Land surveyors and crop advisers map several hundred hectares a day, often from fields with no runway. They need an electric survey drone that takes off and lands vertically and flies its lines on a fixed wing. A maker of survey equipment will sell it from its catalogue, about 100 a year. Two people must carry it in a van and rig it beside the field with hand tools.

It carries a mapping camera that looks straight down: body 100 × 74 mm, 98 mm deep over the lens, 0.62 kg, four M3 threads on 60 × 40 mm. It runs on battery packs that buyers already charge: 22.8 V, 32 Ah, 85 × 215 × 95 mm, 3.5 kg each. It works on dry days, in sun and dust.

The maker is a small light-structures workshop. It has no laminating room, and its tooling budget rules out steel moulds.

| Need | Target or limit |
|---|---|
| Payload, camera included | 2 kg |
| Take-off mass, full payload | under 25 kg (small-drone rules) |
| Cruise | 2.5 h on 480 W, at 70 km/h or more |
| Supply | 45.6 V nominal |
| Space on the ground, propellers included | 3.6 × 2.1 m |
| Longest packed piece | 1.7 m |
| Flight load, full payload | 3 g |
| Landing | 0.5 m/s sink, nothing bent |
| Air temperature | 0 to 40 °C |
| Rigging | two people, 20 minutes |
| Cost to make, without camera | 9,000 euros |

**Design reasoning**

**Energy first**

Cruise takes 480 W × 2.5 h = 1,200 Wh. Two packs in series give 45.6 V × 32 Ah = 1,459 Wh, so about 260 Wh is left for hovering and reserve. The packs alone weigh 7 kg. I set a mass budget of 18.6 kg with the camera aboard, but my sum of pieces and wiring comes nearer 21.2 kg. With the full 2 kg of payload that is 22.6 kg, or 222 N, and I use that for every load case.

Four 22-inch lift propellers sweep 0.98 m². Ideal hover power is 222^1.5 / √(2 × 1.225 × 0.98) = 2.1 kW. At 65% overall efficiency that is 3.3 kW, or 72 A. Three minutes of hover cost 165 Wh. With 18-inch propellers the power rises by 22/18, to 4.0 kW, so I keep the larger ones.

**Lift rotors that stay put, and a pusher**

Tilting two of the rotors would save the separate pusher drive, about 0.8 kg. But a lift propeller has 183 mm of pitch. At 80 km/h (22.2 m/s) it would have to turn at 22.2 / 0.183 = 121 rev/s, or 7,300 rpm, before it pulls at all, and the lift motor stops at 6,300. A pusher with 254 mm of pitch needs only 5,250 rpm for the same speed, and its motor reaches 7,500. So four fixed rotors lift, one pusher drives, and no motor tilts.

At 75% rotor efficiency each lift rotor needs 533 / 0.75 = 710 W at the shaft in hover. At an estimated 4,300 rpm that is 1.6 N m, against 1.8 rated and 3.5 peak. Full thrust should be about 100 N each, 1.8 times the weight in all; a thrust stand must confirm it. The motors' own ball bearings carry the propellers. In cruise the pusher needs about 0.7 N m of its rated 2.

Upright rotors could turn the aircraft only by their own torque, 1.6 N m each, and I expect them to lose the heading in crosswinds above about 6 m/s. So each lift motor leans 4° outward on an aluminium wedge. Its side pull of 55.5 × sin 4° = 3.9 N acts 505 mm from the middle and adds 2.0 N m in the same sense. That makes 2.2 times the turning moment. The wind's moment grows with the square of its speed, so the limit rises to 6 × √2.2 = 8.9 m/s. A second wedge under the motor's seat keeps the screw heads square.

The rotors stand 535 mm out and 505 mm ahead of and behind the middle. The rear discs then clear the wing's trailing edge by 59 mm in plan, and the 483 mm pusher disc by 47 mm. A 24-inch lift propeller would leave 25 mm there.

Two booms under the wing carry the rotors and run on to the tail. A tail on the pod's centre line would have to pass the pusher. An inverted V closes the frame between the booms and needs only two control surfaces.

**A wing that parts at the pod**

A span of 3.2 m gives about 0.85 m² of wing and a lift coefficient of 0.87 at 80 km/h. I part it at the pod's sides into two 1,470 mm panels. Seams at the booms would make shorter pieces, but they add a centre panel and its joints, and 1,470 already fits the van.

Each panel slides on two carbon tubes, 25 × 21 and 16 × 13 mm. At 3 g the lift outboard of the root is about 298 N at 0.63 m, or 188 N m. On the main tube's 770 mm³ that is 244 MPa, without counting the relief from wing and boom weight. Past the tube's end, 110 N m remains. Carbon caps of 8 × 2 mm, 39.6 mm apart on a spruce web, carry it at 174 MPa.

The booms also twist the wing. One motor at full thrust with its partner stopped gives 100 × 0.505 = 50 N m, and I size for 100. A carbon tube of 32 × 28 mm, wrapped at 45°, runs from the root to the boom and sees 38 MPa at that torque.

**Skins without laminate**

Moulded glass skins would be stiffer, but the workshop can't lay them, and bought in they would take too much of the 9,000 euros. Printed skins of this size would need many seams. I vacuum-form polycarbonate instead: 0.8 mm for wing and tail, 1.2 for the booms, 1.3 for the pod. At 100 or 200 shells of each kind a year, simple forming tools suffice. The process asks for open halves with 3° of draft at the parting, backed inside by glass tape. Soft skins need a frame, and that frame is the surplus in my mass budget: laser-cut plywood ribs (most of them located by tenons), spruce spars and bought tubes. Nylon is printed mainly where a shape joins curved skin to something else.

In each boom two 3 mm plywood webs take the bending. The front rotor's 100 N acts 448 mm ahead of the first bolt, and the webs see about 18 MPa. Two M5 bolts hold each boom. They tighten on aluminium bushes, so that nylon and wood don't creep under the preload.

**Legs as springs**

Four legs of 28 × 6 mm aluminium do the landing. I estimate 17.7 N/mm each. With the rotors still carrying the weight, a quarter of the mass at 0.5 m/s gives 0.5 × √(17,700 × 5.65) = 158 N, or 2.9 g. At 3 g the foot takes 166 N, 159 mm from the start of the hip bend: 157 MPa on 168 mm³, against 240 yield. If the rotors are cut at touchdown it is 4.0 g and 210 MPa. Plate of 8 mm would be 2.4 times as stiff and raise the landing force by half. The bends have a 30 mm inside radius, which stretches the outer fibre 9%. 6061-T6 bears that across the rolling direction; 7075-T6 would be likely to crack.

**Controls and wiring**

An aileron of 580 × 55 mm needs about 0.3 N m at 30 m/s and full travel. The wing servos give 0.6 rated and 1.2 peak, through equal 22 mm arms. Fabric hinges close the top gap.

A 150 A fuse sits between the packs, and each motor has its own fused branch. Power and signals pass through the ribs and drop into the boom through its saddle. Plugs part them at the power board, the saddle and the tail coupling. The lift controllers sit on screwed plates under the booms, with their heat sinks in the air.

**Building, rigging, service**

Frames, tray, shelf and electronics are built as one chassis, and the pod halves close round it. Wings and booms are closed over their frames and harnesses. In the field the tubes go through the pod and the wings slide on. A hand screw inside the battery hatch draws each one home. Then come the wing and boom plugs, four boom bolts, two threaded tail rings, one tail screw, the propellers and the packs. A peg on each saddle stops a boom from going on the wrong wing. The camera comes out through the belly, and a bent leg changes with two screws.

**Check against the brief**

The changes named in this list and after it have still to go into the model below, and they hold up its release.

- Payload, 2 kg: met in lift. The dampers under 4 g are to be tested.
- Mass: met at about 22.6 kg by my sum, to be weighed. It is well over my own budget.
- Cruise time, power and speed: to be tested. 480 W allows about 14 N of drag, a lift-to-drag ratio near 16, which is ambitious with four parked rotors. Before release I must sum the whole aircraft's drag and, if it exceeds 14 N, cut that of rotors, legs and booms.
- Supply: met, 45.6 V.
- Ground space: met, 3,200 × 1,875 mm with the blades parked along the booms.
- Longest piece: met, 1,470 mm.
- 3 g: not shown yet. The tube's 244 MPa and the caps' 174 must be set against their suppliers' strengths, and a load test must prove the glued joints.
- Landing: missed when it comes down nose up, where the pusher blade can strike the ground, and on two feet with the rotors cut: up to 360 N a leg, or 340 MPa against 240. The autopilot must hold thrust until all four feet stand, or the legs must be stronger. Level on four feet, the legs hold by calculation; a drop test must cover uneven landings, braces and shell.
- Temperature: to be tested. Sun may make the skins wavy, and thin glue lines on polycarbonate are doubtful near 70 °C. The adhesive must stand that heat, and a wing skin that grows over 4 mm more than its spar.
- Dust: not shown. The lids have gaskets, but the six vents and the openings in the motor bulkhead need filters, and the gap round the lens a seal.
- Rigging time: to be tested.
- Cost: not costed, and to be priced before release. Formed skins, flat laser-cut frames and stock tubes serve it.

Two weak spots could hurt the crew. By my sum, heading control in hover fades in crosswinds above about 9 m/s; hover trials must confirm that before the crew relies on it, and the seller has yet to say whether that is enough. If it isn't, the lift motors must lean further. The second weak spot I don't accept. The pusher blade clears the ground by 54 mm when upright, and a hard landing 8° nose up can touch it and break it. It must be stopped and held level before touchdown, which takes a shaft sensor and a controller that can park it. The sensor's seat at the motor, its lead through the bulkhead and its plug on the controller have to be worked out.

Two other weak spots stay open. The pitot stands only 65 mm ahead of the nose and reads low until it is calibrated, which must be done before release. There is no main contactor; the battery plugs isolate the aircraft, but they lie under the hatch between the front propellers. It needs an isolator that the crew can reach from outside, clear of the propellers.

design.py (build123d, millimetres) builds the pieces and their assembly, and ends with product, the parts list, where each made piece names the folder of its shop programs. Its other words: bodies: what moves as one, the first standing still; joins: how the copies of a body hold; joints: a tree, each at 0 in the pose drawn; loops: pins that close a linkage; order: each copy with the way it comes from, and how far; show: about six seconds of the product at work; yearly: how many are made in a year; spec: the ratings, loads, sizes and flows of such a product; drives: what moves each axis; tools: tool points with their payload; balances: it walks, flies, swims or balances; harnesses: wires and cables with their ends, holds and runs, cut to length. Part 1 of 4:

FILE: design.py
"""Fixed-wing VTOL survey drone: pod, two wings, two booms with four lift rotors, pusher and inverted-V tail.
x runs along the span (the pilot's left wing at +x), y aft, z up."""
import functools
from math import atan, atan2, cos, degrees, hypot, pi, radians, sin, sqrt, tan

from build123d import *


BOND = 0.1  # glue line
PARTING = 0.08  # each formed half's share of the glue line between two halves
DRAFT = 3  # at the parting of every formed shell
SEAM_TAPE, SEAM_LAP = 0.5, 10  # glass tape inside every parting, cured on one half as a flange that locates the other
SHOULDER = 6  # of tray and shelf, against the frames
CLEAR = {2: 2.2, 3: 3.4, 4: 4.5, 5: 5.5}  # clearance holes, ISO 273
CUT = Mode.SUBTRACT

# ---------------------------------------------------------------- wing
HALF_SPAN, ROOT_X, ROOT_GAP, DIHEDRAL = 1600, 130, 0.15, 2
WING_Z, WING_TE = 360, 166  # chord plane at the centre line; the straight trailing edge
ROOT_CHORD, TAPER = 345, 0.092
SKIN, LAND = 0.8, 3  # wing and tail skins, bonded on a flat land along the trailing edge
WING_SLOPES = {1: 10, -1: 4}  # the flat rear of the upper and the lower surface against the chord
JOINERS = {"main": (-32, 379, 25, 21, 428), "rear": (42, 373.5, 16, 13, 278)}  # y, z, outside, bore, half length
SLEEVE_WALL, SLEEVE_START, SLEEVE_BLOCK, ROOT_BLOCK = 1, 131, 20, 30
POD_SLEEVE = ROOT_X - 1.2  # half length
TORQUE_TUBE, TORQUE_TUBE_AT = (32, 28), (3, 8)  # takes the boom's pitching moment, 100 N m at most, to the joiners
SPAR_THICK, SPAR_CAP, SPAR_ROOT_Y, SPAR_SWEEP, SPAR_END = 8, 2, -82, 0.1, 1480
STRINGER, STRINGERS = (345, 4, 6), [(167, 26, -1), (167, 26, 1), (555, 45, 1)]  # its size; inner end, y and skin of each
RIB, ROOT_RIB, BOOM_RIB, FRAME = 3, 6, 9, 4  # plywood
POD_RIB = 4  # aluminium
AILERON_SPAN, AILERON_HORN_X = (850, 1430), 1000
CABLE_SLOT = (74, 4.3, 36, 13)  # y, z, length, height of the way through the ribs
SERVO_WAY = (77, 4.5, 14, 8)  # the same for the aileron servo's lead, through the boom's rib
WING_SCREW = (-130, 8)  # y, z of the hand screw that draws the wing home
BOLT_YS, BOLT_SEATS, BOLT_ACCESS = (-57, 100), (400, 390), 14  # the boom's two bolts: y, height of the head, hole in the skin
POST_WIDTH, TUBE_SEAT, SPAR_SEAT = 20, 32, 12  # the rear post also seats the torque tube and the rear spar
BUSH_D, BUSH_FLANGE = 10, (12, 1.5)  # the bushes that the boom's bolts tighten on
KEY_PEG, KEY_PEG_AT = (6, 9), (-14, 111)  # inboard on each saddle, so that a boom fits only its own wing
DUCT = (53, 26, 56)  # y, width, length of the way from the wing down into the boom

# ---------------------------------------------------------------- control surfaces and servos
FLAP_CHORD, HINGE_GAP, SWING_GAP, END_GAP, STRIP = 55, 1.5, 8, 2, 6
TAPE_WIDTH, TAPE = 22, 0.5
ARM_LENGTH, ARM_THICK, ROD_CENTRES, BALL_X = 22, 3, 52, 4
LINK_REACH, LINK_THREAD, ROD_THREAD = 15, 7, 10  # ball link: from its eye to the end of its shank, and the rod's length in it
ROD_LENGTH = ROD_CENTRES - 2 * (LINK_REACH - LINK_THREAD)
BAY = (-52, 12, -31, 17, -5, 6.4)  # the servo's frame about its output
BAY_SCREWS = [(x, y) for x in (-48, 8) for y in (-27, 13)]
SERVO_LUGS = [(-14, -25.5), (-14, 11.5)]
SERVO_LEAD = (-39.5, -7, 0)

# ---------------------------------------------------------------- booms
BOOM_X, BOOM_Z, BOOM_SKIN = 535, 332, 1.2
ROTOR_Y, BOOM_H, BOOM_END = 505, 28, 690
BOOM_ROWS = [  # y, half width, half height, half width of the flat
    (-581, 7, 5, 2), (-579, 20, 14, 6), (-571, 33, 22, 13), (-559, 41, BOOM_H, 22), (-544, 45, BOOM_H, 28), (-525, 46, BOOM_H, 33), (-495, 46, BOOM_H, 33),
    (-455, 39, BOOM_H, 24), *((y, 32, BOOM_H, 18) for y in (-400, -330, -230, -110, 10, 130, 240, 330)), (400, 36, BOOM_H, 20),
    (455, 44, BOOM_H, 27), (495, 46, BOOM_H, 33), (525, 46, BOOM_H, 33), (550, 42, BOOM_H, 27),
    (580, 31, BOOM_H, 14), (625, 22, 23, 4), (660, 19.5, 20, 1.5), (BOOM_END, 18, 18, 1)]
SADDLE_ROWS = [(-205, 12, 29.5, 8), (-195, 22, 31, 14), (-170, 28, 38, 17), (-145, 29, 47, 21), (-120, 29, 56, 23), (-60, 29, 56, 23),
               (20, 29, 56, 23), (90, 29, 56, 23), (125, 29, 56, 23), (148, 27, 42, 17), (170, 12, 29.5, 8)]  # y, half width, top, flat
SADDLE_FOOT = 21
SADDLE_RAMPS = [(-158, -187), (130, 153)]  # y from and to: the foot rises at both ends, and keeps a land in place of a feather edge
WEB_X, WEB_SPAN = 20.5, (-528, 596)
BOLT_BLOCK = (30, 6)
SEAT_D, SEAT_THICK, SERVICE_D = 60, 3, 44
LIFT_PCD, HUB_PCD, LEAD_Y = 32, 20, 22  # lift motor: four M4 in the base, four M3 in the hub, its leads
LIFT_D, LIFT_H, HUB_THICK, CLAMP_THICK = 72, 35, 8, 2
LEAN, WEDGE = 4, (33, 3)  # the lift motors' outward lean in degrees; the wedges' width, and their thickness in the middle
LIFT_GRIP = (2 * WEDGE[1] + BOOM_SKIN + SEAT_THICK) * cos(radians(LEAN))  # from a lift motor's base to its screws' heads
LIFT_PROP, LIFT_PITCH = 559, 183  # 22 x 7.2 inch
ESC, ESC_Y, ESC_SCREWS, ESC_WINDOW = (34, 84, 18), 330, 74, (28, 60)
ESC_BAY, PLATE_SCREWS = (35, 120), 134  # the opening that a lift controller comes out by, with its plugs
LEAD_SLOT = (22, 10)  # passes a motor's leads
STUB_D, STUB_BORE, STUB_START, COUPLING_Y = 30, 27, 545, 812
SOCKET_PLUG = 640  # from here aft the stub's socket fills the shell
COUPLING_THREAD, COUPLING_PILOT, COUPLING_BORE, RING_D = 32, 22, 19, 37  # M32 x 1.5
SOCKET_FACE, SPIGOT_NECK, PLUG_LENGTH = 22, 22, 22

# ---------------------------------------------------------------- tail
TAIL_SLOPE, TAIL_FLAT, TAIL_TE = 43, 128, 1088
TAIL_ROOT_CHORD, TAIL_TOP_CHORD, TAIL_WEDGE = 188, 164, 5
TAIL_RUN = (BOOM_X - TAIL_FLAT) / cos(radians(TAIL_SLOPE))
TAIL_Z = BOOM_Z + TAIL_RUN * sin(radians(TAIL_SLOPE))
TAIL_PANEL, TENON = (26, 542), 14  # the skins along the slope, and how far root and top reach into them
RUDDER_SPAN, RUDDER_HORN_X = (60, 510), 170
TAIL_SPAR_THICK, TAIL_SPAR_Y, TAIL_SPAR_SWEEP = 8, 936, 0.04
SPAR_TONGUE = (9, 11)  # length and height of the tail spar's ends, which go on past the tenons into root and top
TAIL_STUB_END, TAIL_WAY_Y = 950, 975
TONGUE, TONGUE_Y, TONGUE_SCREW_X, TAIL_PIN_Y = (64, 20, 4), 972, 20, 1020

# ---------------------------------------------------------------- pod
POD_SKIN, POD_NOSE, POD_END = 1.3, -640, 390
NOSE_Z, THRUST_Z, BELLY_Z = 262, 296, 178
POD_ROWS = [  # y, half width, bottom, top, height of the widest line, half width of the flat belly, fullness above, below
    (POD_NOSE, 8, 254, 270, NOSE_Z, 0.5, 0.55, 0.55), (-635, 26, 240, 286, NOSE_Z, 1.5, 0.55, 0.55), (-620, 48, 225, 305, NOSE_Z, 3, 0.55, 0.55),
    (-583, 74, 206, 333, 264, 8, 0.56, 0.56), (-525, 96, 190, 360, 268, 20, 0.58, 0.58), (-450, 110, 180, 381, 274, 38, 0.6, 0.58),
    (-370, 116, BELLY_Z, 395, 286, 56, 0.62, 0.58), (-290, 117, BELLY_Z, 403, 304, 62, 0.64, 0.58), (-210, 117, BELLY_Z, 408, 330, 62, 0.68, 0.6),
    (-130, 119, BELLY_Z, 410, 354, 62, 0.74, 0.6), (-50, 120, BELLY_Z, 410, 362, 62, 0.8, 0.58), (30, 121, BELLY_Z, 404, 360, 62, 0.78, 0.54),
    (105, 122, BELLY_Z, 396, 357, 62, 0.74, 0.48), (165, 121, BELLY_Z, 388, 356, 62, 0.72, 0.42), (215, 105, BELLY_Z, 380, 350, 61, 0.7, 0.42),
    (255, 89, BELLY_Z, 373, 336, 52, 0.64, 0.46), (300, 72, 199, 360, 316, 26, 0.57, 0.52), (345, 56, 227, 349, 302, 9, 0.55, 0.55),
    (POD_END, 41, 255, 337, THRUST_Z, 1, 0.55, 0.55)]
FAIRING = [(ROOT_X, 0, 0, 0), (124, 2, 8, 0.8), (117, 8, 16, 2), (108, 17, 22, 3), (96, 22, 25, 3.6), (80, 24, 26, 4), (60, 25, 27, 4.4), (36, 26, 28, 4.8)]  # x; growth forward, aft, in height
ROOT_BEVEL = 0.35  # the sheet rounds the root face's edge
HATCH = (-468, -112, 95, 90, 40)  # front, rear, half width, front and rear corner radius
COVER = (-22, 150, 85, 20, 45)
SEAM, LEDGE, LAP, GASKET, RIM = 0.6, 8, 9, 2, 5.3  # round both lids
RIM_AXIS_Z = 285  # the rims' edges point at this line, and so stand square to the skin
KNOB_X, KNOB_IN, LUG_Z = 50, 20, 398
KNOB_SEAL = 1  # squeezed by a fifth: it seals the hole and keeps the knob from turning
KNOB_SEAT = 405
FRAME_YS = {"nose": -400, "front leg": -228, "wing": -70, "rear leg": 193}
BULKHEAD, SKIRT, MOUNT_THICK, MOUNT_PCD, PUSHER_PCD = 9, 24, 6, 68, 30
MOUNT_PAD = 0.5  # the cross mount bears on the bulkhead, clear of the skin
PUSHER_LEAD, BULLETS = 19.5, (-6, 0, 6)  # the motor's three bullet sockets, above its axis
PUSHER_D, PUSHER_LENGTH, PUSHER_HUB = 60, 84, 16
PUSHER_PROP, PUSHER_PITCH = 483, 254  # 19 x 10 inch
TRAY_Z, TRAY_HALF, SHELF_Z, SHELF_HALF, MAT = 232, 90, 300, 80, 2
BATTERY, BATTERY_Y, STRAP_YS, STRAP = (85, 215, 95), -262, (-320, -190), (25, 1.5)
PACK_SOCKET = (0, 10, BATTERY[2] + 12)  # the mouth of a pack's keyed socket
PACK_STOP = (9, 12, 20)  # thickness, height and middle tenon of the stops at both ends of the packs
PACK_STOP_YS = [BATTERY_Y + end * (BATTERY[1] + PACK_STOP[0] + 1) / 2 for end in (-1, 1)]
CAMERA_Y, CAMERA_WINDOW, DAMPER, STANDOFF = 30, 70, 12, 10
CAMERA_DAMPERS, CAMERA_SCREWS = (68, 90), (60, 40)
CAMERA_BAY = (CAMERA_Y - 57, CAMERA_Y + 57, 53, 6, 6)  # the opening in the belly that the camera comes out by, given as a lid
CAMERA_COVER_SCREWS = [(40, CAMERA_BAY[0] - 7), (40, CAMERA_BAY[1] + 7)]
PLATE, NUT_PLATE = 1.5, (20, 12, 4)  # screwed covers, and the tapped plates bonded behind them
SLED_SCREWS, KEEPER = [(11, 139), (-11, 139)], (299, 24)  # the pusher controller's sled; y and width of its tongue
FUSE, FUSE_Y, FUSE_SCREWS = (56, 22, 24), -100, [(35, 0), (-35, 0)]
POWER_BOARD, POWER_Y = (150, 110), -9
POWER_HOLES, POWER_SCREW_Y, BOARD_KEEPER_X = (136, 30), 13, 28  # its screws lie under the avionics cover, its front edge in two keepers
PILOT_BOARD, PILOT_Y, PILOT_HOLES = (100, 70), 100, (90, 60)
BOARD = 1.6
INLET, INLET_HOLE = [(0, -42), (14, -42)], 5.5  # the battery leads' pads on the power board
OUTLET, OUTLET_HOLE = [(-7, 30), (7, 30)], 4.4  # the pusher leads' pads
INLET_X, BRIDGE, BRIDGE_Z = sum(x for x, _ in INLET) / 2, (32, 9), 366  # the tie's bridge: its width, and the tie ahead of the wing frame
CROSSBAR = 16  # of the frames, under the shelf
PUSHER_ESC_Y, RADIO_AT, RECEIVER_AT, MAST_Y, MAST_H, AIRSPEED_Y = 250, (-45, 170), (50, 170), -435, 110, -495
SWITCH_AT, SWITCH_D = (34, 130), 12
VENTS, VENT = [(245, z) for z in (286, 302, 318)], (44, 8)
PITOT_TIP = -705
PITOT_LENGTH, PITOT_NECK, PITOT_BORE, PITOT_CONE = 95, 8, 4.1, (6.5, 3, 12)  # the mount's cone: base and tip radius, length

LEG_YS, FOOT_X, KNEE_X, LEG_SLOPE = (-240, 205), 235, 203, 55
LEG_WIDTH, LEG_THICK, LEG_BEND, TOE_RADIUS = 28, 6, 30, 10
LEG_START, LEG_SCREWS = 9, (18, 44)
BEAM, BEAM_SCREWS, BEAM_SCREW_Z = (116, 20, 16), (-34, -8, 8, 34), 10
BRACE, BRACE_X, BRACE_LAP = 9, 52, 30  # a leg brace: its thickness, its place, and how deep it is let into the frame
BRACE_HEEL, BRACE_TOE, BRACE_TOP = 20, 62, 30  # from the beam's middle
BRACE_Z = BELLY_Z + POD_SKIN + (BRACE_X + BRACE / 2) * tan(radians(DRAFT)) + 2 * BOND

INNER_BAY = (ROOT_X + ROOT_GAP + ROOT_RIB, BOOM_X + POST_WIDTH / 2)  # from the root rib to the boom's rib
RIB_XS = (275, 425, INNER_BAY[1] + BOOM_RIB / 2, 700, AILERON_SPAN[0] - END_GAP - RIB / 2, AILERON_HORN_X + BAY[0] - RIB / 2,
          AILERON_HORN_X + BAY[1] + RIB / 2, 1220, AILERON_SPAN[1] + END_GAP + RIB / 2)
NOSE_RIB_XS = (RIB_XS[1], RIB_XS[3], RIB_XS[6])
REAR_SPAR_Y = WING_TE - FLAP_CHORD - SWING_GAP - STRIP  # in line with the aileron's hinge spar
REAR_SPARS = {"Inner": (INNER_BAY[0], INNER_BAY[1] - TUBE_SEAT + SPAR_SEAT), "Outer": (RIB_XS[2] + BOOM_RIB / 2, RIB_XS[4] - RIB / 2)}
TAIL_RIB_XS = (RUDDER_SPAN[0] - END_GAP - RIB / 2, RUDDER_HORN_X + BAY[0] - RIB / 2, RUDDER_HORN_X + BAY[1] + RIB / 2, RUDDER_SPAN[1] + END_GAP + RIB / 2)

WING = Pos(0, 0, WING_Z) * Rot(0, -DIHEDRAL, 0)  # the left wing
BOOM = Pos(BOOM_X, 0, BOOM_Z)  # the left boom
TAIL = Pos(-BOOM_X, 0, BOOM_Z) * Rot(0, -TAIL_SLOPE, 0)  # the right tail panel: x runs up the slope
BELLY = Pos(0, 0, BELLY_Z) * Rot(0, -DRAFT, 0)  # the left flat of the belly


# ---------------------------------------------------------------- features
def across(y):
    """The plane of a frame: its x is x, its y is z, and it faces forward."""
    return Plane.XZ.offset(-y)


def along(x):
    """The plane of a rib: its x is y, its y is z, and it faces along x."""
    return Plane.YZ.offset(x)


def outline(curves, plane=Plane.XY):
    """A face from Bezier curves, lines and single corners, each joined to the next by a straight line."""
    edges = []
    for curve, following in zip(curves, curves[1:] + curves[:1]):
        if len(curve) > 1:
            edges.append(Edge.make_bezier(*curve) if len(curve) > 2 else Edge.make_line(*curve))
        if (Vector(curve[-1]) - Vector(following[0])).length > 1e-6:
            edges.append(Edge.make_line(curve[-1], following[0]))
    return plane * Face(Wire(edges))


def polygon(corners, plane=Plane.XY):
    return outline([[corner] for corner in corners], plane)


def backward(curves):
    return [curve[::-1] for curve in curves[::-1]]


def through(faces):
    return Solid.make_loft([face.outer_wire() for face in faces])


def block(x0, x1, y0, y1, z0, z1, radius=0, mode=Mode.ADD):
    """A box between limits, with its upright edges rounded."""
    face = polygon([(x0, y0), (x1, y0), (x1, y1), (x0, y1)], Plane.XY.offset(z0))
    extrude(face.fillet_2d(radius, face.vertices()) if radius else face, z1 - z0, dir=(0, 0, 1), mode=mode)


def boss(d, start, end, at=((0, 0),), axis="z", mode=Mode.ADD):
    """Cylinders along an axis; at gives their other two coordinates."""
    middle = (start + end) / 2
    place = {"x": lambda u, v: Pos(middle, u, v) * Rot(0, 90, 0), "y": lambda u, v: Pos(u, middle, v) * Rot(90, 0, 0), "z": lambda u, v: Pos(u, v, middle)}[axis]
    with Locations(*[place(*point) for point in at]):
        Cylinder(d / 2, abs(end - start), mode=mode)


def bore(d, start, end, at=((0, 0),), axis="z"):
    boss(d, start, end, at, axis, CUT)


def turned(profile):
    """A body of revolution about z from its (radius, z) corners."""
    revolve(polygon(profile, Plane.XZ), Axis.Z)


def panel(x0, x1, y0, y1, radius=0, mode=Mode.ADD):
    """A rectangle of a sketch, between limits."""
    with Locations(((x0 + x1) / 2, (y0 + y1) / 2)):
        RectangleRounded(x1 - x0, y1 - y0, radius, mode=mode) if radius else Rectangle(x1 - x0, y1 - y0, mode=mode)


def holes(d, at=((0, 0),)):
    with Locations(*at):
        Circle(d / 2, mode=CUT)


def slot(x, y, length, width, angle=0):
    with Locations((x, y)):
        SlotOverall(length, width, rotation=angle, mode=CUT)


def grid(size, x=0, y=0):
    """The four corners of a hole pattern."""
    return [(x + u * size[0] / 2, y + v * size[1] / 2) for u in (1, -1) for v in (-1, 1)]


def esc_holes(y=0, spacing=ESC_SCREWS):
    return [(0, y + end * spacing / 2) for end in (-1, 1)]


def pitch_circle(d):
    return grid((d / sqrt(2), d / sqrt(2)))


def other_hand(piece):
    with BuildPart() as part:
        mirror(piece, about=Plane.YZ)
    return part.part


# ---------------------------------------------------------------- lines of the skin
def bezier_point(points, t):
    while len(points) > 1:
        points = [tuple(u + (v - u) * t for u, v in zip(a, b)) for a, b in zip(points, points[1:])]
    return points[0]


def faired(rows, steps=2):
    """Rows along a cubic B-spline, which the given ones pull as weights pull a loftsman's batten."""
    past = lambda a, b: tuple(2 * u - v for u, v in zip(a, b))
    pulls, out = [past(rows[0], rows[1]), *rows, past(rows[-1], rows[-2])], []
    for k in range(len(rows) - 1):
        for t in (i / steps for i in range(steps)):
            weights = ((1 - t) ** 3, 3 * t ** 3 - 6 * t * t + 4, -3 * t ** 3 + 3 * t * t + 3 * t + 1, t ** 3)
            out.append(tuple(sum(w * v for w, v in zip(weights, column)) / 6 for column in zip(*pulls[k:k + 4])))
    return out + [rows[-1]]


def inside(rows, wall, steps=2):
    """Faired rows (y, half width, bottom, top, ...), moved in by wall square to the surface."""
    fine, out = faired(rows, steps * 8), []
    for k in range(0, len(fine), 8):
        (y, w, low, high, *rest), a, b = fine[k], fine[max(k - 1, 0)], fine[min(k + 1, len(fine) - 1)]
        sw, sl, sh = ((b[i] - a[i]) / (b[0] - a[0]) for i in (1, 2, 3))
        shift = wall * sw / hypot(1, sw) if k < len(fine) - 1 else abs(wall)
        out.append((y + shift, w + shift * sw - wall * hypot(1, sw), low + shift * sl + wall * hypot(1, sl), high + shift * sh - wall * hypot(1, sh), *rest))
    return out


def foil(nose, tail, slope, side, out=0.0):
    """One surface of an aerofoil, as a nose curve, a crest curve and a flat rear; out lays a skin on it."""
    c, s = tail - nose, tan(radians(slope))
    crest, rear = 0.54 * s * c + out, out / cos(radians(slope))
    curves = [[(nose - out, 0), (nose - out + 0.6 * crest * tan(radians(DRAFT)), 0.6 * crest + 0.4 * out), (nose + 0.14 * c, crest), (nose + 0.32 * c, crest)],
              [(nose + 0.32 * c, crest), (nose + 0.46 * c, crest), (nose + 0.6 * c, 0.4 * s * c + rear)],
              [(nose + 0.6 * c, 0.4 * s * c + rear), (tail, rear) if out >= 0 else (tail + rear / s, 0)]]
    return [[(y, side * z) for y, z in curve] for curve in curves]


def wing_foil(x, side, out=0.0):
    """A straight taper that rounds off into the raked tip."""
    chord = (ROOT_CHORD - TAPER * (x - ROOT_X)) * (1 - (x / (HALF_SPAN + 2)) ** 6) ** 0.44
    return foil(WING_TE - chord, WING_TE - LAND, WING_SLOPES[side], side, out)


def tail_foil(x, side, out=0.0):
    chord = TAIL_ROOT_CHORD + (TAIL_TOP_CHORD - TAIL_ROOT_CHORD) * x / TAIL_RUN
    return foil(TAIL_TE - chord, TAIL_TE - LAND, TAIL_WEDGE, side, out)


EDGE = {wing_foil: WING_TE, tail_foil: TAIL_TE}
FLAP_SPAN = {wing_foil: AILERON_SPAN, tail_foil: RUDDER_SPAN}
HORN_X = {wing_foil: AILERON_HORN_X, tail_foil: RUDDER_HORN_X}
SPAR = {wing_foil: (ROOT_X + ROOT_RIB + 0.7, SPAR_END, SPAR_ROOT_Y, SPAR_SWEEP, SPAR_THICK),
        tail_foil: (TAIL_PANEL[0] - SPAR_TONGUE[0], TAIL_PANEL[1] + SPAR_TONGUE[0], TAIL_SPAR_Y, TAIL_SPAR_SWEEP, TAIL_SPAR_THICK)}
RIB_TENON = {wing_foil: 8, tail_foil: 5}  # its height in the spar


def height(surface, x, y, side, out=0.0):
    """How high that side of the wing or tail lies over its chord plane."""
    curve = next(c for c in surface(x, side, out) if y <= c[-1][0])
    low, high = 0.0, 1.0
    for _ in range(30):
        t = (low + high) / 2
        low, high = (t, high) if bezier_point(curve, t)[0] < y else (low, t)
    return bezier_point(curve, t)[1]


def aerofoil(surface, x, out=0.0, plane=None):
    """The whole section at x: the room between the skins, or with out their outside."""
    upper, lower = surface(x, 1, out), surface(x, -1, out)
    land = [[(EDGE[surface], upper[-1][-1][1]), (EDGE[surface], lower[-1][-1][1])]] if out > 0 else []
    return outline(lower + backward(land) + backward(upper), plane or along(x))


def skin_outside(surface, x, side, place):
    curves = surface(x, side, SKIN)
    return outline(curves + [[(EDGE[surface], curves[-1][-1][1]), (EDGE[surface], 0)]], along(place))


def skin_inside(surface, x, side, past=1.0, land=0.0):
    """What a skin is formed over, reaching past the parting."""
    curves, lean = surface(x, side), past * tan(radians(DRAFT))
    nose, tail = curves[0][0][0], curves[-1][-1][0] + land
    return outline(curves + [[(tail, 0), (tail + lean, -side * past)], [(nose - lean, -side * past)]], along(x))


def wing_stations(start=ROOT_X + SKIN, end=HALF_SPAN - SKIN / 2):
    """They crowd toward the tip."""
    return [start + (end - start) * sin(k / 24 * 1.5) / sin(1.5) for k in range(25)]


def pod_curves(w, low, high, mid, flat, above, below, seam=0.0):
    """The left half of a section of the pod, from its back down to its keel."""
    lean, reach = tan(radians(DRAFT)), flat + below * (w - flat)
    return [[(seam, high), (above * w, high - above * w * lean / 2), (w, mid + above * (high - mid)), (w, mid)],
            [(w, mid), (w, mid - below * (mid - low)), (reach, low + reach * lean), (flat, low + flat * lean)],
            [(flat, low + flat * lean), (seam, low + seam * lean)]]


@functools.cache
def pod_hull(wall=0.0, past=3.0):
    """The left half of the pod; with wall, what lies that far inside it, reaching past the centre plane."""
    lean = past * tan(radians(DRAFT))
    return through(outline(pod_curves(*row, 0 if wall else BOND) + ([[(-past, row[1] - lean), (-past, row[2] + lean)]] if wall else []), across(y)) for y, *row in inside(POD_ROWS, wall))


def row_at(rows, y):
    a, b = next((a, b) for a, b in zip(rows, rows[1:]) if b[0] >= y)
    return bezier_point([a, b], (y - a[0]) / (b[0] - a[0]))[1:]


def pod_section(y, thick):
    """The outline of a frame that fits the pod over its whole thickness."""
    rows = inside(POD_ROWS, POD_SKIN + BOND, 16)
    w, low, high, mid, flat, above, below = zip(row_at(rows, y - thick / 2), row_at(rows, y + thick / 2))
    half = pod_curves(min(w) - BOND, max(low), min(high) - BOND, sum(mid) / 2, min(flat), min(above), min(below))
    return outline(backward(half) + [[(-x, z) for x, z in curve] for curve in half])


@functools.cache
def root_fairing(wall=0.0):
    """The wing's root section, flaring into the pod's shoulder."""
    def section(x, ahead, aft, higher):
        nose, tail, thinner = WING_TE - ROOT_CHORD - ahead, WING_TE + aft - 0.4 * wall, 0.96 * ROOT_CHORD / (ROOT_CHORD + ahead + aft)
        upper, lower = (foil(nose + 1, tail, WING_SLOPES[side] * thinner, side, POD_SKIN + 0.8 + higher - 0.8 * wall) for side in (1, -1))
        return outline(upper + backward(lower), along(x - wall))
    root, *inboard = [section(*row) for row in faired(FAIRING, 1)]
    if wall:
        return through([root, *inboard]).moved(WING)
    shoulder, face = section(ROOT_X - ROOT_BEVEL, 0, 0, 0), section(ROOT_X, 0, -ROOT_BEVEL, -ROOT_BEVEL)
    return (through([shoulder, *inboard]) + through([face, shoulder])).moved(WING)


def arch(w, h, flat, foot=0.0):
    """A flat-topped arch that stands on foot."""
    corner = [(w, foot), (w - 0.56 * (h - foot) * tan(radians(DRAFT)), foot + 0.56 * (h - foot)), (flat + 0.56 * (w - flat), h), (flat, h)]
    return [corner, [(-x, z) for x, z in corner[::-1]]]


def boom_rows(wall, steps=2):
    return inside([(y, w, -h, h, flat) for y, w, h, flat in BOOM_ROWS], wall, steps)


def boom_room(x, y):
    """How high the inside of a boom's shell lies over its parting."""
    w, _, h, flat = row_at(boom_rows(BOOM_SKIN + BOND, 16), y)
    corner = arch(w, h, flat, -3 - BOOM_SKIN / 2)[0]
    return row_at([(0, h), *(bezier_point(corner, 1 - k / 40) for k in range(41))], x)[0]


@functools.cache
def boom_hull(wall=0.0):
    """The upper half of a boom, which is also its lower, reaching past the parting; with wall, what lies that far inside it."""
    return through(outline(arch(w, h, flat, -3 - wall / 2), across(y)) for y, w, _, h, flat in boom_rows(wall))


def spar_y(surface, x):
    start, _, root_y, sweep, _ = SPAR[surface]
    return root_y + sweep * (x - start)


def spar_plane(surface):
    start, _, root_y, sweep, _ = SPAR[surface]
    return Plane((start, root_y, 0), x_dir=(1, sweep, 0), z_dir=(sweep, -1, 0))


def spar_run(surface, x):
    """How far along the swept spar x lies."""
    return (x - SPAR[surface][0]) * hypot(1, SPAR[surface][3])


def spar_middle(surface, x):
    return sum(height(surface, x, spar_y(surface, x), side) for side in (1, -1)) / 2


def rib_thick(x):
    return BOOM_RIB if x == RIB_XS[2] else RIB


def stringer_plane(x, y, side):
    """On the skin at the stringer's inner end: x runs along it, and z into the wing."""
    on_skin = lambda u, v: Vector(x + u * STRINGER[0], y + v, height(wing_foil, x + u * STRINGER[0], y + v, side, -BOND))
    run = on_skin(1, 0) - on_skin(0, 0)
    return Plane(on_skin(0, 0), x_dir=run, z_dir=(on_skin(0.5, 1) - on_skin(0.5, -1)).cross(run) * side)


def joiner_at(name, x):
    """Where a level joiner passes the wing's rib at x."""
    y, z = JOINERS[name][:2]
    return y, (z - WING_Z) / cos(radians(DIHEDRAL)) - x * tan(radians(DIHEDRAL))


def rear_slope(surface, side):
    return WING_SLOPES[side] if surface is wing_foil else TAIL_WEDGE


def rear_z(surface, y, side, out=0.0):
    """The height of the flat rear of a surface, which is the same all along the span."""
    slope = radians(rear_slope(surface, side))
    return side * ((EDGE[surface] - LAND - y) * tan(slope) + out / cos(slope))


def wedge(surface, y0, y1, out=0.0):
    return [(y0, rear_z(surface, y0, -1, out)), (y1, rear_z(surface, y1, -1, out)), (y1, rear_z(surface, y1, 1, out)), (y0, rear_z(surface, y0, 1, out))]


def hinge_point(surface):
    y = EDGE[surface] - FLAP_CHORD - HINGE_GAP / 2
    return Vector(HORN_X[surface], y, rear_z(surface, y, 1, SKIN))


def servo_place(surface):
    """The servo's output lies one pushrod ahead of the hinge, with its cover level with the lower skin."""
    hinge = hinge_point(surface)
    z = height(surface, hinge.X, hinge.Y - ROD_CENTRES, -1) - BAY[4]
    return Pos(hinge.X, hinge.Y - sqrt(ROD_CENTRES ** 2 - (hinge.Z - z) ** 2), z) * Rot(3.5 if surface is wing_foil else 1, 0, 0)


def lid_plan(lid, grow=0.0):
    """The left half of a lid, seen from above."""
    front, rear, half, nose_radius, rear_radius = lid
    face = polygon([(0, front - grow), (half + grow, front - grow), (half + grow, rear + grow), (0, rear + grow)])
    for y, radius in ((front - grow, nose_radius), (rear + grow, rear_radius)):
        face = face.fillet_2d(radius + grow, [face.vertices().sort_by_distance((half + grow, y, 0))[0]])
    return face


def knob_y(lid):
    return lid[1] - KNOB_IN if lid is HATCH else lid[0] + KNOB_IN


def pod_layer(plan, outer, inner):
    """What lies over a plan on the pod's back, between two depths under its outside."""
    column = Solid.extrude(Pos(0, 0, SHELF_Z + 10) * plan, (0, 0, 120))
    return (column & pod_hull(outer or 0.01)) - pod_hull(inner)


def lid_fan(lid, grow, depth):
    """What lies within a lid's grown outline, as laid at that depth under the pod's back; its wall fans out from the pod's axis."""
    rows = inside(POD_ROWS, depth, 16)
    sides = [[edge @ (k / 8) for k in range(9)] for edge in lid_plan(lid, grow).edges().sort_by(Axis.X)[1:].sort_by(Axis.Y)]

    def fanned(place, z):
        back = pod_curves(*row_at(rows, place.Y))[0]
        level, = row_at([bezier_point(back, k / 80) for k in range(81)], place.X)
        return Vector(place.X * (z - RIM_AXIS_Z) / (level - RIM_AXIS_Z), place.Y, z)

    return Solid.make_loft([Wire([Edge.make_spline([fanned(place, z) for place in side], parameters=list(range(9))) for side in sides]).close() for z in (SHELF_Z + 10, SHELF_Z + 120)])


def rim_layer(lid, start, end, outer, inner):
    """A band round a lid's opening, between two depths; start and end are its edges, each as growth and depth."""
    return (pod_layer(lid_plan(lid, end[0] + 3) - lid_plan(lid, start[0] - 3), outer, inner) & lid_fan(lid, *end)) - lid_fan(lid, *start)


def leg_line():
    """Corners of the left leg's upper face, in x and z: from under the keel, down the slope, out to the toe."""
    rise, fall = tan(radians(DRAFT)), tan(radians(LEG_SLOPE))
    hip = (LEG_THICK + KNEE_X * fall - BELLY_Z) / (rise + fall)
    return [(LEG_START, BELLY_Z + LEG_START * rise), (hip, BELLY_Z + hip * rise), (KNEE_X, LEG_THICK), (FOOT_X, LEG_THICK)]


# ---------------------------------------------------------------- pod
@functools.cache
def pod_shell():
    with BuildPart() as part:
        add([pod_hull(), root_fairing()])
        add(pod_hull(POD_SKIN), mode=CUT)
        add(root_fairing(POD_SKIN), mode=CUT)
        for lid in (HATCH, COVER):
            extrude(Pos(0, 0, SHELF_Z + 30) * lid_plan(lid), 100, dir=(0, 0, 1), mode=CUT)
        extrude(along(60) * pod_side_openings(), 80, dir=(1, 0, 0), mode=CUT)
        extrude(Pos(0, 0, BELLY_Z - 5) * lid_plan(CAMERA_BAY), 15, dir=(0, 0, 1), mode=CUT)
        bore(PITOT_NECK, POD_NOSE - 1, POD_NOSE + 5, [(0, NOSE_Z)], "y")
        with Locations(BELLY):
            bore(CLEAR[5], -2, 4, [(x, y) for x in LEG_SCREWS for y in LEG_YS])
            bore(CLEAR[3], -2, 4, CAMERA_COVER_SCREWS)
    return part.part


def pod_side_openings():
    """Joiners, cables and hand screw in the root face, and the vents beside the pusher's controller."""
    level = lambda z: (WING * Pos(ROOT_X, 0, z)).position.Z
    with BuildSketch() as sketch:
        for y, z, d, *_ in JOINERS.values():
            with Locations((y, z)):
                Circle(d / 2 + SLEEVE_WALL + 0.5)
        with Locations((WING_SCREW[0], level(WING_SCREW[1]))):
            Circle(4)
        with Locations((CABLE_SLOT[0], level(CABLE_SLOT[1]))):
            SlotOverall(*CABLE_SLOT[2:])
        with Locations(*VENTS):
            SlotOverall(*VENT)
    return sketch.sketch


def make_pod_shell_left():
    with BuildPart() as part:
        add(pod_shell())
        with Locations(BELLY):
            bore(SWITCH_D + 0.2, -2, 4, [SWITCH_AT])
    return part.part


def make_pod_shell_right():
    return other_hand(pod_shell())


def lid_piece(lid):
    """A flush lid: a tongue hooks under the rim at one end, and two knobs hold the other."""
    edge, way, knob = (lid[0], 1, [(KNOB_X, knob_y(lid))]) if lid is HATCH else (lid[1], -1, [(KNOB_X, knob_y(lid))])
    strip = lambda half, start, end: polygon([(0, edge + way * start), (half, edge + way * start), (half, edge + way * end), (0, edge + way * end)])
    with BuildPart() as part:
        add(pod_layer(lid_plan(lid, -SEAM), 0, POD_SKIN))
        add(pod_layer(strip(14, LEDGE + 3, LEDGE + 7), POD_SKIN / 2, RIM + 1))
        add(pod_layer(strip(15, LEDGE - 4, LEDGE + 8), RIM + 0.2, RIM + 2.5))
        boss(21, LUG_Z, KNOB_SEAT, knob)
        if lid is HATCH:
            add(pod_layer(Pos(*knob[0]) * Face(Wire.make_circle(10.3)), POD_SKIN / 2, RIM + 1))
        bore(14, KNOB_SEAT, LUG_Z + 20, knob)
        bore(CLEAR[4], LUG_Z - 1, LUG_Z + 20, knob)
        mirror(about=Plane.YZ)
    return part.part


@functools.cache
def rim_piece(lid):
    """Bonded under the left edge of the opening: a ledge for the gasket, and a lug for the knob."""
    y, way = knob_y(lid), 1 if lid is HATCH else -1
    near, far = y + way * (KNOB_IN - LEDGE + 1), y + way * (KNOB_IN + 1)
    glued, back, seat = POD_SKIN + BOND, RIM - 1.5, POD_SKIN + GASKET  # depths of the lap's two faces, and of the gasket's seat
    with BuildPart() as part:
        add(rim_layer(lid, (0, seat), (LAP, glued), glued, back))
        add(rim_layer(lid, (-LEDGE, back), (3, back), seat, RIM))
        block(KNOB_X - 7, KNOB_X + 7, *sorted((y - way * 7, far)), LUG_Z - 7, LUG_Z, 2)
        add(Solid.make_box(12, abs(far - near) - 2, 15, Plane((KNOB_X - 6, min(near, far) + 1, LUG_Z - 1))) & pod_hull(RIM - 0.5))
        bore(5, LUG_Z - 8, LUG_Z, [(KNOB_X, y)])  # for a heat-set insert M4
    return part.part


def gasket_piece(lid):
    """At its free thickness: the lid squeezes it by a third."""
    with BuildPart() as part:
        add(pod_layer(lid_plan(lid, -1) - lid_plan(lid, 1 - LEDGE), POD_SKIN - GASKET / 2, POD_SKIN + GASKET))
        mirror(about=Plane.YZ)
    return part.part


def make_battery_hatch():
    return lid_piece(HATCH)


def make_avionics_cover():
    return lid_piece(COVER)


def make_hatch_rim_left():
    return rim_piece(HATCH)


def make_hatch_rim_right():
    return other_hand(rim_piece(HATCH))


def make_cover_rim_left():
    return rim_piece(COVER)


def make_cover_rim_right():
    return other_hand(rim_piece(COVER))


def make_hatch_gasket():
    return gasket_piece(HATCH)


def make_cover_gasket():
    return gasket_piece(COVER)


def pod_tape(start, end, side):
    """A length of the tape along the pod's back (1) or keel (-1)."""
    with BuildPart() as part:
        block(0, SEAM_LAP, start, end, *((NOSE_Z + 10, 420) if side > 0 else (BELLY_Z - 5, NOSE_Z)))
        add(pod_hull(POD_SKIN + BOND), mode=Mode.INTERSECT)
        add(pod_hull(POD_SKIN + BOND + SEAM_TAPE), mode=CUT)
        mirror(about=Plane.YZ)
    return part.part


POD_TAPES = {  # between the openings and the leg beams
    "Nose tape": (POD_NOSE + 12, HATCH[0] - LAP - 1, 1), "Deck tape": (HATCH[1] + LAP + 1, COVER[0] - LAP - 1, 1), "Back tape": (COVER[1] + LAP + 1, POD_END - SKIRT - 1, 1),
    "Chin tape": (POD_NOSE + 12, LEG_YS[0] - 11, -1), "Front keel tape": (LEG_YS[0] + 11, CAMERA_BAY[0] - 1, -1),
    "Rear keel tape": (CAMERA_BAY[1] + 1, LEG_YS[1] - 11, -1), "Cone tape": (LEG_YS[1] + 11, POD_END - SKIRT - 1, -1)}


def frame_outline(name):
    """Flattened at back and keel, where it passes the seam's tape."""
    face = pod_section(FRAME_YS[name], FRAME)
    low, high = face.bounding_box().min.Y + 1.5, face.bounding_box().max.Y - 1.5
    return face & polygon([(-130, low), (130, low), (130, high), (-130, high)])


def frame_teeth(half, z):
    """They stand in the notches of tray or shelf."""
    for side in (1, -1):
        panel(*sorted((side * (half - SHOULDER + BOND), side * (half + 7))), z - 1, z + FRAME)


def edge_notches(half, y, thick=FRAME):
    with Locations((half, y), (-half, y)):
        Rectangle(2 * SHOULDER, thick + 2 * BOND, mode=CUT)


def beam_holes(keel=BELLY_Z):
    return [(x, keel + BEAM_SCREW_Z) for x in BEAM_SCREWS]


def brace_slots():
    with Locations((BRACE_X, BRACE_Z), (-BRACE_X, BRACE_Z)):
        Rectangle(BRACE + 2 * BOND, 2 * (BRACE_LAP + BOND), mode=CUT)


def make_nose_frame():
    with BuildPart() as part:
        with BuildSketch():
            add(frame_outline("nose"))
            panel(-130, 130, SHELF_Z + 10, 420, mode=CUT)
            panel(-TRAY_HALF - 2, TRAY_HALF + 2, TRAY_Z, 420, 2, CUT)
            frame_teeth(TRAY_HALF, TRAY_Z)
            panel(-55, 55, BELLY_Z + 20, TRAY_Z - 14, 9, CUT)
        extrude(amount=FRAME / 2, both=True)
    return part.part


def make_front_leg_frame():
    with BuildPart() as part:
        with BuildSketch():
            add(frame_outline("front leg"))
            panel(-130, 130, SHELF_Z + 40, 420, mode=CUT)
            panel(-TRAY_HALF - 2, TRAY_HALF + 2, TRAY_Z, 420, 2, CUT)
            frame_teeth(TRAY_HALF, TRAY_Z)
            holes(CLEAR[4], beam_holes())
            brace_slots()
            holes(20, [(0, BELLY_Z + 28)])
        extrude(amount=FRAME / 2, both=True)
    return part.part


def make_wing_frame():
    ear = [(WING * Pos(x, 0, z)).position for x, z in ((100, -6), (ROOT_X - POD_SKIN - POD_RIB, -6), (ROOT_X - POD_SKIN - POD_RIB, 28), (100, 28))]
    with BuildPart() as part:
        with BuildSketch():
            add(frame_outline("wing"))
            for side in (1, -1):
                Polygon(*[(side * p.X, p.Z) for p in ear[::side]], align=None)
            panel(-55, 55, BELLY_Z + 20, TRAY_Z - 14, 9, CUT)
            panel(-TRAY_HALF - 2, TRAY_HALF + 2, TRAY_Z, SHELF_Z - CROSSBAR, 2, CUT)
            panel(-96, 96, SHELF_Z, 388, 15, CUT)
            frame_teeth(TRAY_HALF, TRAY_Z)
            frame_teeth(SHELF_HALF, SHELF_Z)
            panel(INLET_X - BRIDGE[0] / 2 - 7, INLET_X + BRIDGE[0] / 2 + 7, BRIDGE_Z, 392, 3)
            panel(INLET_X - BRIDGE[0] / 2 - BOND, INLET_X + BRIDGE[0] / 2 + BOND, BRIDGE_Z, BRIDGE_Z + FRAME, mode=CUT)
        extrude(amount=FRAME / 2, both=True)
    return part.part


def make_rear_leg_frame():
    with BuildPart() as part:
        with BuildSketch():
            add(frame_outline("rear leg"))
            panel(-68, 68, BELLY_Z + 50, SHELF_Z - CROSSBAR, 20, CUT)
            panel(-SHELF_HALF - 6, SHELF_HALF + 6, SHELF_Z, 360, 6, CUT)
            frame_teeth(SHELF_HALF, SHELF_Z)
            holes(CLEAR[4], beam_holes())
            brace_slots()
        extrude(amount=FRAME / 2, both=True)
    return part.part


def make_motor_bulkhead():
    """A cup whose skirt is bonded into the pod's tapering end."""
    front, rear, about = POD_END - BULKHEAD, POD_END + MOUNT_PAD, lambda points: [(x, THRUST_Z + z) for x, z in points]
    between = lambda y0, y1, x0: Solid.make_box(60, y1 - y0, 140, Plane((x0, y0, THRUST_Z - 70)))
    with BuildPart() as part:
        add(pod_hull(POD_SKIN + BOND) & between(POD_END - SKIRT, POD_END, 0))
        add(pod_hull(RIM - 1.5) & between(POD_END - SKIRT - 1, front, -1), mode=CUT)
        mirror(about=Plane.YZ)
        boss(MOUNT_PCD + 10, front, rear, about([(0, 0)]), "y")
        bore(PUSHER_PCD + 9, front, rear, about([(0, 0)]), "y")
        bore(5, front, rear, about(pitch_circle(MOUNT_PCD)), "y")  # for heat-set inserts M4
        block(-11, 11, front, rear, THRUST_Z, THRUST_Z + PUSHER_LEAD + 6, mode=CUT)
    return part.part


def make_cross_mount():
    with BuildPart() as part:
        with BuildSketch() as sketch:
            Circle(15)
            for angle in (45, -45):
                SlotOverall(MOUNT_PCD + 12, 12, rotation=angle)
            fillet([v for v in sketch.vertices() if hypot(v.X, v.Y) < 16], 3)
            holes(16)
            holes(CLEAR[4], pitch_circle(PUSHER_PCD) + pitch_circle(MOUNT_PCD))
        extrude(amount=MOUNT_THICK / 2, both=True)
    return part.part


def make_pod_root_rib():
    """The pod hangs from its sleeves by this plate, which ends short of the cables, and is solid where the wing frame is bonded to it."""
    x = ROOT_X - POD_SKIN - POD_RIB / 2
    with BuildPart() as part:
        with BuildSketch() as sketch:
            add(aerofoil(wing_foil, ROOT_X, -0.6, Plane.XY))
            panel(CABLE_SLOT[0] - CABLE_SLOT[2] / 2 - 0.5, WING_TE, -40, 40, mode=CUT)
            fillet(sketch.vertices().group_by(Axis.X)[-1], 3)
            for name, (_, _, d, *_) in JOINERS.items():
                holes(d + 2 * SLEEVE_WALL + 0.3, [joiner_at(name, x)])
            holes(6.6, [WING_SCREW])
            holes(28, [(-102, 9), (7, 8)])
        extrude(amount=POD_RIB / 2, both=True)
    return part.part


TRAY_TIES = [(-30, -455), (-74, -108)]
SHELF_TIES = [(-70, -45), (-70, 85)]
SHELF_SLOT = (68, 110, 30, 10)  # x, y, length, width of the way for the camera's and the switch's leads


def tie_slots(places):
    """Two slots with a bridge between them, for a cable tie."""
    for x, y in places:
        for side in (1, -1):
            slot(x + side * 4, y, 7, 3, 90)


def make_battery_tray():
    nose, shoulder, rear = AIRSPEED_Y - 25, FRAME_YS["nose"] - 10, FRAME_YS["wing"] + FRAME / 2
    with BuildPart() as part:
        with BuildSketch():
            Polygon((-30, nose), (30, nose), (TRAY_HALF, shoulder), (TRAY_HALF, rear), (-TRAY_HALF, rear), (-TRAY_HALF, shoulder), align=None)
            with Locations(*[(side * TRAY_HALF, y) for side in (1, -1) for y in STRAP_YS]):
                Rectangle(2 * (TRAY_HALF - BATTERY[0] - MAT / 2), STRAP[0] + 2, mode=CUT)
            holes(56, [(side * 45, y) for side in (1, -1) for y in (-360, -275, -135)])
            holes(CLEAR[3], [(x, FUSE_Y + y) for x, y in FUSE_SCREWS])
            tie_slots(TRAY_TIES)
            for name in ("nose", "front leg", "wing"):
                edge_notches(TRAY_HALF, FRAME_YS[name])
            for y in PACK_STOP_YS:
                edge_notches(TRAY_HALF, y, PACK_STOP[0])
                with Locations((0, y)):
                    Rectangle(PACK_STOP[2] + 2 * BOND, PACK_STOP[0] + 2 * BOND, mode=CUT)
        extrude(amount=FRAME / 2, both=True)
    return part.part


def make_battery_stop():
    """Tenoned into the tray: it holds the packs at 9 g, whatever the straps do."""
    thick, high, tenon = PACK_STOP
    with BuildPart() as part:
        with BuildSketch():
            panel(-TRAY_HALF - 4, TRAY_HALF + 4, -FRAME, high, 2)
            for side in (1, -1):
                panel(*sorted((side * tenon / 2, side * (TRAY_HALF - SHOULDER + BOND))), -FRAME, 0, mode=CUT)
        extrude(amount=thick / 2, both=True)
    return part.part


def make_battery_mat():
    with BuildPart() as part:
        with BuildSketch():
            RectangleRounded(2 * BATTERY[0] - 4, 22, 3)
        extrude(amount=MAT / 2, both=True)
    return part.part

def make_avionics_shelf():
    front, shoulder, rear = FRAME_YS["wing"] - FRAME / 2, FRAME_YS["rear leg"] - FRAME / 2 - BOND, KEEPER[0] + 5
    edge = [(SHELF_HALF, front), (SHELF_HALF, shoulder), (SHELF_HALF - SHOULDER, shoulder), (SHELF_HALF - SHOULDER, shoulder + 15), (24, rear)]
    with BuildPart() as part:
        with BuildSketch():
            Polygon(*edge, *[(-x, y) for x, y in edge[::-1]], align=None)
            edge_notches(SHELF_HALF, FRAME_YS["wing"])
            with Locations((BOARD_KEEPER_X, front), (-BOARD_KEEPER_X, front)):
                Rectangle(FRAME + 2 * BOND, 2 * SHOULDER, mode=CUT)
            holes(CLEAR[3], grid(POWER_HOLES, 0, POWER_SCREW_Y) + grid(PILOT_HOLES, 0, PILOT_Y) + grid(CAMERA_DAMPERS, 0, CAMERA_Y))
            holes(CLEAR[3], SLED_SCREWS)
            for x, y in esc_holes(PUSHER_ESC_Y):
                slot(x, y - 6, 22, 8, 90)
            holes(50, [(0, POWER_Y), (0, PILOT_Y)])
            tie_slots(SHELF_TIES)
            slot(*SHELF_SLOT, 90)
        extrude(amount=FRAME / 2, both=True)
    return part.part


def make_antenna_mast():
    with BuildPart() as part:
        turned([(9, 0), (20, 0), (20, 3), (15, 3), (11, 9), (11, MAST_H - 9), (16, MAST_H - 3), (22, MAST_H - 3), (22, MAST_H), (9, MAST_H)])
    return part.part


def make_pitot_mount():
    (base, tip, cone), neck = PITOT_CONE, PITOT_NECK / 2 - 0.05
    with BuildPart() as part:
        turned([(PITOT_BORE / 2, -10), (neck - 0.5, -10), (neck, -9.5), (neck, 0), (base, 0), (base, 1), (tip, cone), (PITOT_BORE / 2, cone)])
    return part.part


def make_leg():
    upper, drop = leg_line(), lambda slope: LEG_THICK / cos(radians(slope))
    rise, fall = tan(radians(DRAFT)), tan(radians(LEG_SLOPE))
    hip = upper[1][0] - (drop(LEG_SLOPE) - drop(DRAFT)) / (rise + fall)
    lower = [(FOOT_X, 0), (KNEE_X - LEG_THICK * tan(radians(LEG_SLOPE / 2)), 0), (hip, BELLY_Z + hip * rise - drop(DRAFT)),
             (LEG_START + LEG_THICK * sin(radians(DRAFT)), upper[0][1] - LEG_THICK * cos(radians(DRAFT)))]
    with BuildPart() as part:
        with BuildSketch(Plane.XZ) as sketch:
            Polygon(*(upper + lower)[::-1], align=None)
            for corner, radius in ((upper[1], LEG_BEND + LEG_THICK), (upper[2], LEG_BEND), (lower[1], LEG_BEND + LEG_THICK), (lower[2], LEG_BEND)):
                fillet(sketch.vertices().sort_by_distance((*corner, 0))[0], radius)
        extrude(amount=LEG_WIDTH / 2, both=True)
        fillet(part.edges().filter_by(Axis.Z).group_by(Axis.X)[-1], TOE_RADIUS)
        with Locations(BELLY):
            bore(CLEAR[5], -LEG_THICK - 1, 1, [(x, 0) for x in LEG_SCREWS])
    return part.part


def make_leg_beam():
    """Ties a pair of legs across the keel, so that their bending moments cancel."""
    (length, width, high), keel = BEAM, POD_SKIN / cos(radians(DRAFT))
    with BuildPart() as part:
        extrude(polygon([(0, keel), (length / 2, keel + length / 2 * tan(radians(DRAFT))), (length / 2, keel + high), (0, keel + high)], Plane.XZ), width / 2, both=True)
        with Locations(Rot(0, -DRAFT, 0)):
            bore(5, 0, 2 * high, [(x, 0) for x in LEG_SCREWS])
        mirror(about=Plane.YZ)
        bore(4, -width / 2, width / 2, beam_holes(0), "y")
    return part.part


def make_leg_brace():
    """Halved into the frame and notched over the leg beam: it keeps the beam from rolling when the feet drag."""
    half, high = BEAM[1] / 2, TRAY_Z - BOND - BRACE_Z
    with BuildPart() as part:
        with BuildSketch() as sketch:
            Polygon((-BRACE_HEEL, 0), (BRACE_TOE, 0), (BRACE_TOE, 5), (BRACE_TOP, high), (-half, high), (-BRACE_HEEL, BRACE_LAP), align=None)
            panel(-half - BOND, half + BOND, 0, BELLY_Z + POD_SKIN + BEAM[2] + BOND - BRACE_Z, mode=CUT)
            panel(half - BOND, half + FRAME + BOND, BRACE_LAP, high, mode=CUT)
            foot, *_, top = sketch.vertices().group_by(Axis.Y)
            chamfer([mouth for edge in (foot, top) for mouth in edge.sort_by(Axis.X)[1:3]], 1)
        extrude(amount=BRACE / 2, both=True)
    return part.part


def make_nut_plate():
    with BuildPart() as part:
        with BuildSketch():
            RectangleRounded(*NUT_PLATE[:2], 3)
            holes(3)
        extrude(amount=NUT_PLATE[2])
    return part.part


def make_camera_cover():
    half, length = CAMERA_BAY[2] + 6, CAMERA_BAY[1] - CAMERA_BAY[0] + 28
    rise = half * tan(radians(DRAFT))
    with BuildPart() as part:
        extrude(polygon([(0, 0), (0, -PLATE), (half, rise - PLATE), (half, rise)], Plane.XZ), length / 2, both=True)
        fillet(part.edges().filter_by(Axis.Z).group_by(Axis.X)[-1], 10)
        with Locations(Rot(0, -DRAFT, 0)):
            bore(CLEAR[3], -3, 1, [(x, y - CAMERA_Y) for x, y in CAMERA_COVER_SCREWS])
        mirror(about=Plane.YZ)
        bore(CAMERA_WINDOW, -5, 5)
    return part.part


def make_controller_sled():
    """Its tongue slides under a keeper, and its two screws lie under the avionics cover."""
    with BuildPart() as part:
        with BuildSketch():
            panel(-ESC[0] / 2, ESC[0] / 2, SLED_SCREWS[0][1] - 6, PUSHER_ESC_Y + ESC[1] / 2 + 1, 3)
            panel(-KEEPER[1] / 2, KEEPER[1] / 2, PUSHER_ESC_Y, KEEPER[0] + 4, 3)
            holes(CLEAR[3], SLED_SCREWS + esc_holes(PUSHER_ESC_Y))
        extrude(amount=PLATE)
    return part.part


def make_sled_keeper():
    gap = KEEPER[1] / 2 + 0.3
    with BuildPart() as part:
        with BuildSketch():
            panel(-23, 23, 0, 9)
            panel(-gap, gap, 0, PLATE + 0.3, mode=CUT)
        extrude(amount=ROOT_RIB / 2, both=True)
    return part.part


def make_board_keeper():
    """The power board's front edge slides into its mouth; unscrewed, the board comes out through the battery bay."""
    edge = POWER_Y - POWER_BOARD[1] / 2 - FRAME_YS["wing"] + FRAME / 2
    top = STANDOFF + BOARD + 0.2
    with BuildPart() as part:
        with BuildSketch():
            Polygon((0, -FRAME), (SHOULDER, -FRAME), (SHOULDER, 0), (edge + 5, 0), (edge + 5, STANDOFF), (edge - 0.3, STANDOFF), (edge - 0.3, top),
                    (edge + 2, top), (edge + 3, top + 1), (edge + 3, top + 4), (0, top + 4), align=None)
        extrude(amount=FRAME / 2, both=True)
    return part.part


def make_lead_bridge():
    """Let into the wing frame: the battery leads are tied to it, so that a pull can't reach their solder."""
    with BuildPart() as part:
        with BuildSketch():
            panel(-BRIDGE[0] / 2, BRIDGE[0] / 2, -BRIDGE[1] - 8, FRAME / 2)
            tie_slots([(0, -BRIDGE[1])])
        extrude(amount=FRAME / 2, both=True)
    return part.part


def board_piece(size, screws, wires=()):
    with BuildPart() as part:
        with BuildSketch():
            RectangleRounded(*size, 3)
            holes(3.2, screws)
            for d, pads in wires:
                holes(d, pads)
        extrude(amount=BOARD)
    return part.part


def make_power_board():
    return board_piece(POWER_BOARD, grid(POWER_HOLES, 0, POWER_SCREW_Y - POWER_Y), [(INLET_HOLE, INLET), (OUTLET_HOLE, OUTLET)])


def make_autopilot_board():
    return board_piece(PILOT_BOARD, grid(PILOT_HOLES))


# ---------------------------------------------------------------- wing and tail panels
def skin_openings(surface, side):
    """The control surface's notch, the servo's window, and the holes for the boom's bolts and cables."""
    (start, end), servo = FLAP_SPAN[surface], servo_place(surface).position
    with BuildSketch() as sketch:
        panel(start - END_GAP, end + END_GAP, EDGE[surface] - FLAP_CHORD - (HINGE_GAP if side > 0 else SWING_GAP), EDGE[surface] + 10, 2.5)
        if side < 0:
            panel(servo.X + BAY[0] - 0.5, servo.X + BAY[1] + 0.5, servo.Y + BAY[2] - 0.5, servo.Y + BAY[3] + 1, 2.5)
        if surface is wing_foil:
            with Locations(*[(BOOM_X + (side > 0), y) for y in BOLT_YS]):
                Circle(BOLT_ACCESS / 2 if side > 0 else BUSH_D / 2 + 1)
            if side < 0:
                with Locations((BOOM_X - 6, DUCT[0])):
                    RectangleRounded(*DUCT[1:], 8)
                with Locations((BOOM_X + KEY_PEG_AT[0], KEY_PEG_AT[1])):
                    Circle(KEY_PEG[0] / 2 + 1)
    return sketch.sketch


@functools.cache
def wing_skin(side):
    with BuildPart() as part:
        loft([skin_outside(wing_foil, x, side, place) for x, place in zip(wing_stations(), wing_stations(end=HALF_SPAN))])
        loft([skin_inside(wing_foil, x, side) for x in wing_stations(ROOT_X - 5)], mode=CUT)
        split(bisect_by=Plane((0, 0, side * PARTING), z_dir=(0, 0, side)))
        extrude(skin_openings(wing_foil, side), 40, both=True, mode=CUT)
    return part.part


@functools.cache
def tail_skin(side):
    with BuildPart() as part:
        loft([skin_outside(tail_foil, x, side, x) for x in (TAIL_PANEL[0] + BOND, TAIL_PANEL[1] - BOND)])
        loft([skin_inside(tail_foil, x, side) for x in (TAIL_PANEL[0] - 5, TAIL_PANEL[1] + 5)], mode=CUT)
        split(bisect_by=Plane((0, 0, side * PARTING), z_dir=(0, 0, side)))
        extrude(skin_openings(tail_foil, side), 40, both=True, mode=CUT)
    return part.part


def make_wing_upper_skin_left():
    return wing_skin(1)


def make_wing_lower_skin_left():
    return wing_skin(-1)


def make_wing_upper_skin_right():
    return other_hand(wing_skin(1))


def make_wing_lower_skin_right():
    return other_hand(wing_skin(-1))


def make_tail_upper_skin_left():
    return other_hand(tail_skin(1))


def make_tail_lower_skin_left():
    return other_hand(tail_skin(-1))


def make_tail_upper_skin_right():
    return tail_skin(1)


def make_tail_lower_skin_right():
    return tail_skin(-1)


def spar_edge(surface, side, under=0.0):
    """Points along the spar's upper or lower edge, so far under the skin's glue."""
    start, end, _, _, thick = SPAR[surface]
    stations = [start + (end - start) * sin(k / 16 * pi / 2.4) / sin(pi / 2.4) for k in range(17)]
    reach = lambda x: min(abs(height(surface, x, spar_y(surface, x) + u * thick / 2, side, -BOND)) for u in (-1, 1))
    return [(spar_run(surface, x), side * (reach(x) - under)) for x in stations]


def band(lower, upper):
    """The face between two curves."""
    edges = [Edge.make_spline([Vector(p) for p in points]) for points in (lower, upper[::-1])]
    return Face(Wire([edges[0], Edge.make_line(lower[-1], upper[-1]), edges[1], Edge.make_line(upper[0], lower[0])]))


def spar_piece(surface, ribs, cap=0):
    """A web that follows both skins, with a mortise for each rib; a thin rib's is round, and takes its tenon by the corners."""
    _, end, _, sweep, thick = SPAR[surface]
    with BuildPart() as part:
        with BuildSketch():
            add(band(spar_edge(surface, -1, cap), spar_edge(surface, 1, cap)))
            for x in ribs:
                width, high = rib_thick(x) + thick * sweep + 3 * BOND, RIB_TENON[surface] + 2 * BOND
                with Locations((spar_run(surface, x), spar_middle(surface, x))):
                    Rectangle(width, high, mode=CUT) if rib_thick(x) > RIB else Circle(hypot(width, high) / 2 - BOND, mode=CUT)
            if surface is tail_foil:
                with Locations(*[(u, side * SPAR_TONGUE[1]) for u in (0, spar_run(surface, end)) for side in (1, -1)]):
                    Rectangle(2 * SPAR_TONGUE[0] + 1, SPAR_TONGUE[1], mode=CUT)
        extrude(amount=thick / 2, both=True)
    return part.part


def spar_cap(side):
    """A straight carbon strip, as it lies on the spar's edge."""
    with BuildPart() as part:
        extrude(band(*[spar_edge(wing_foil, side, under) for under in (SPAR_CAP, 0)][::side]), SPAR_THICK / 2, both=True)
    return part.part


def bezier_start(points, t):
    """The part of a curve up to t."""
    return [bezier_point(points[:k + 1], t) for k in range(len(points))]


def nose_tape(surface, stations, reach):
    """Inside the leading edge, across the parting of the skins."""
    def section(x):
        outer, inner = ([bezier_start(surface(x, side, out)[0], reach)[::side] for side in (-1, 1)] for out in (-BOND, -BOND - SEAM_TAPE))
        return outline(outer + backward(inner), along(x))

    with BuildPart() as part:
        loft([section(x) for x in stations])
    return part.part
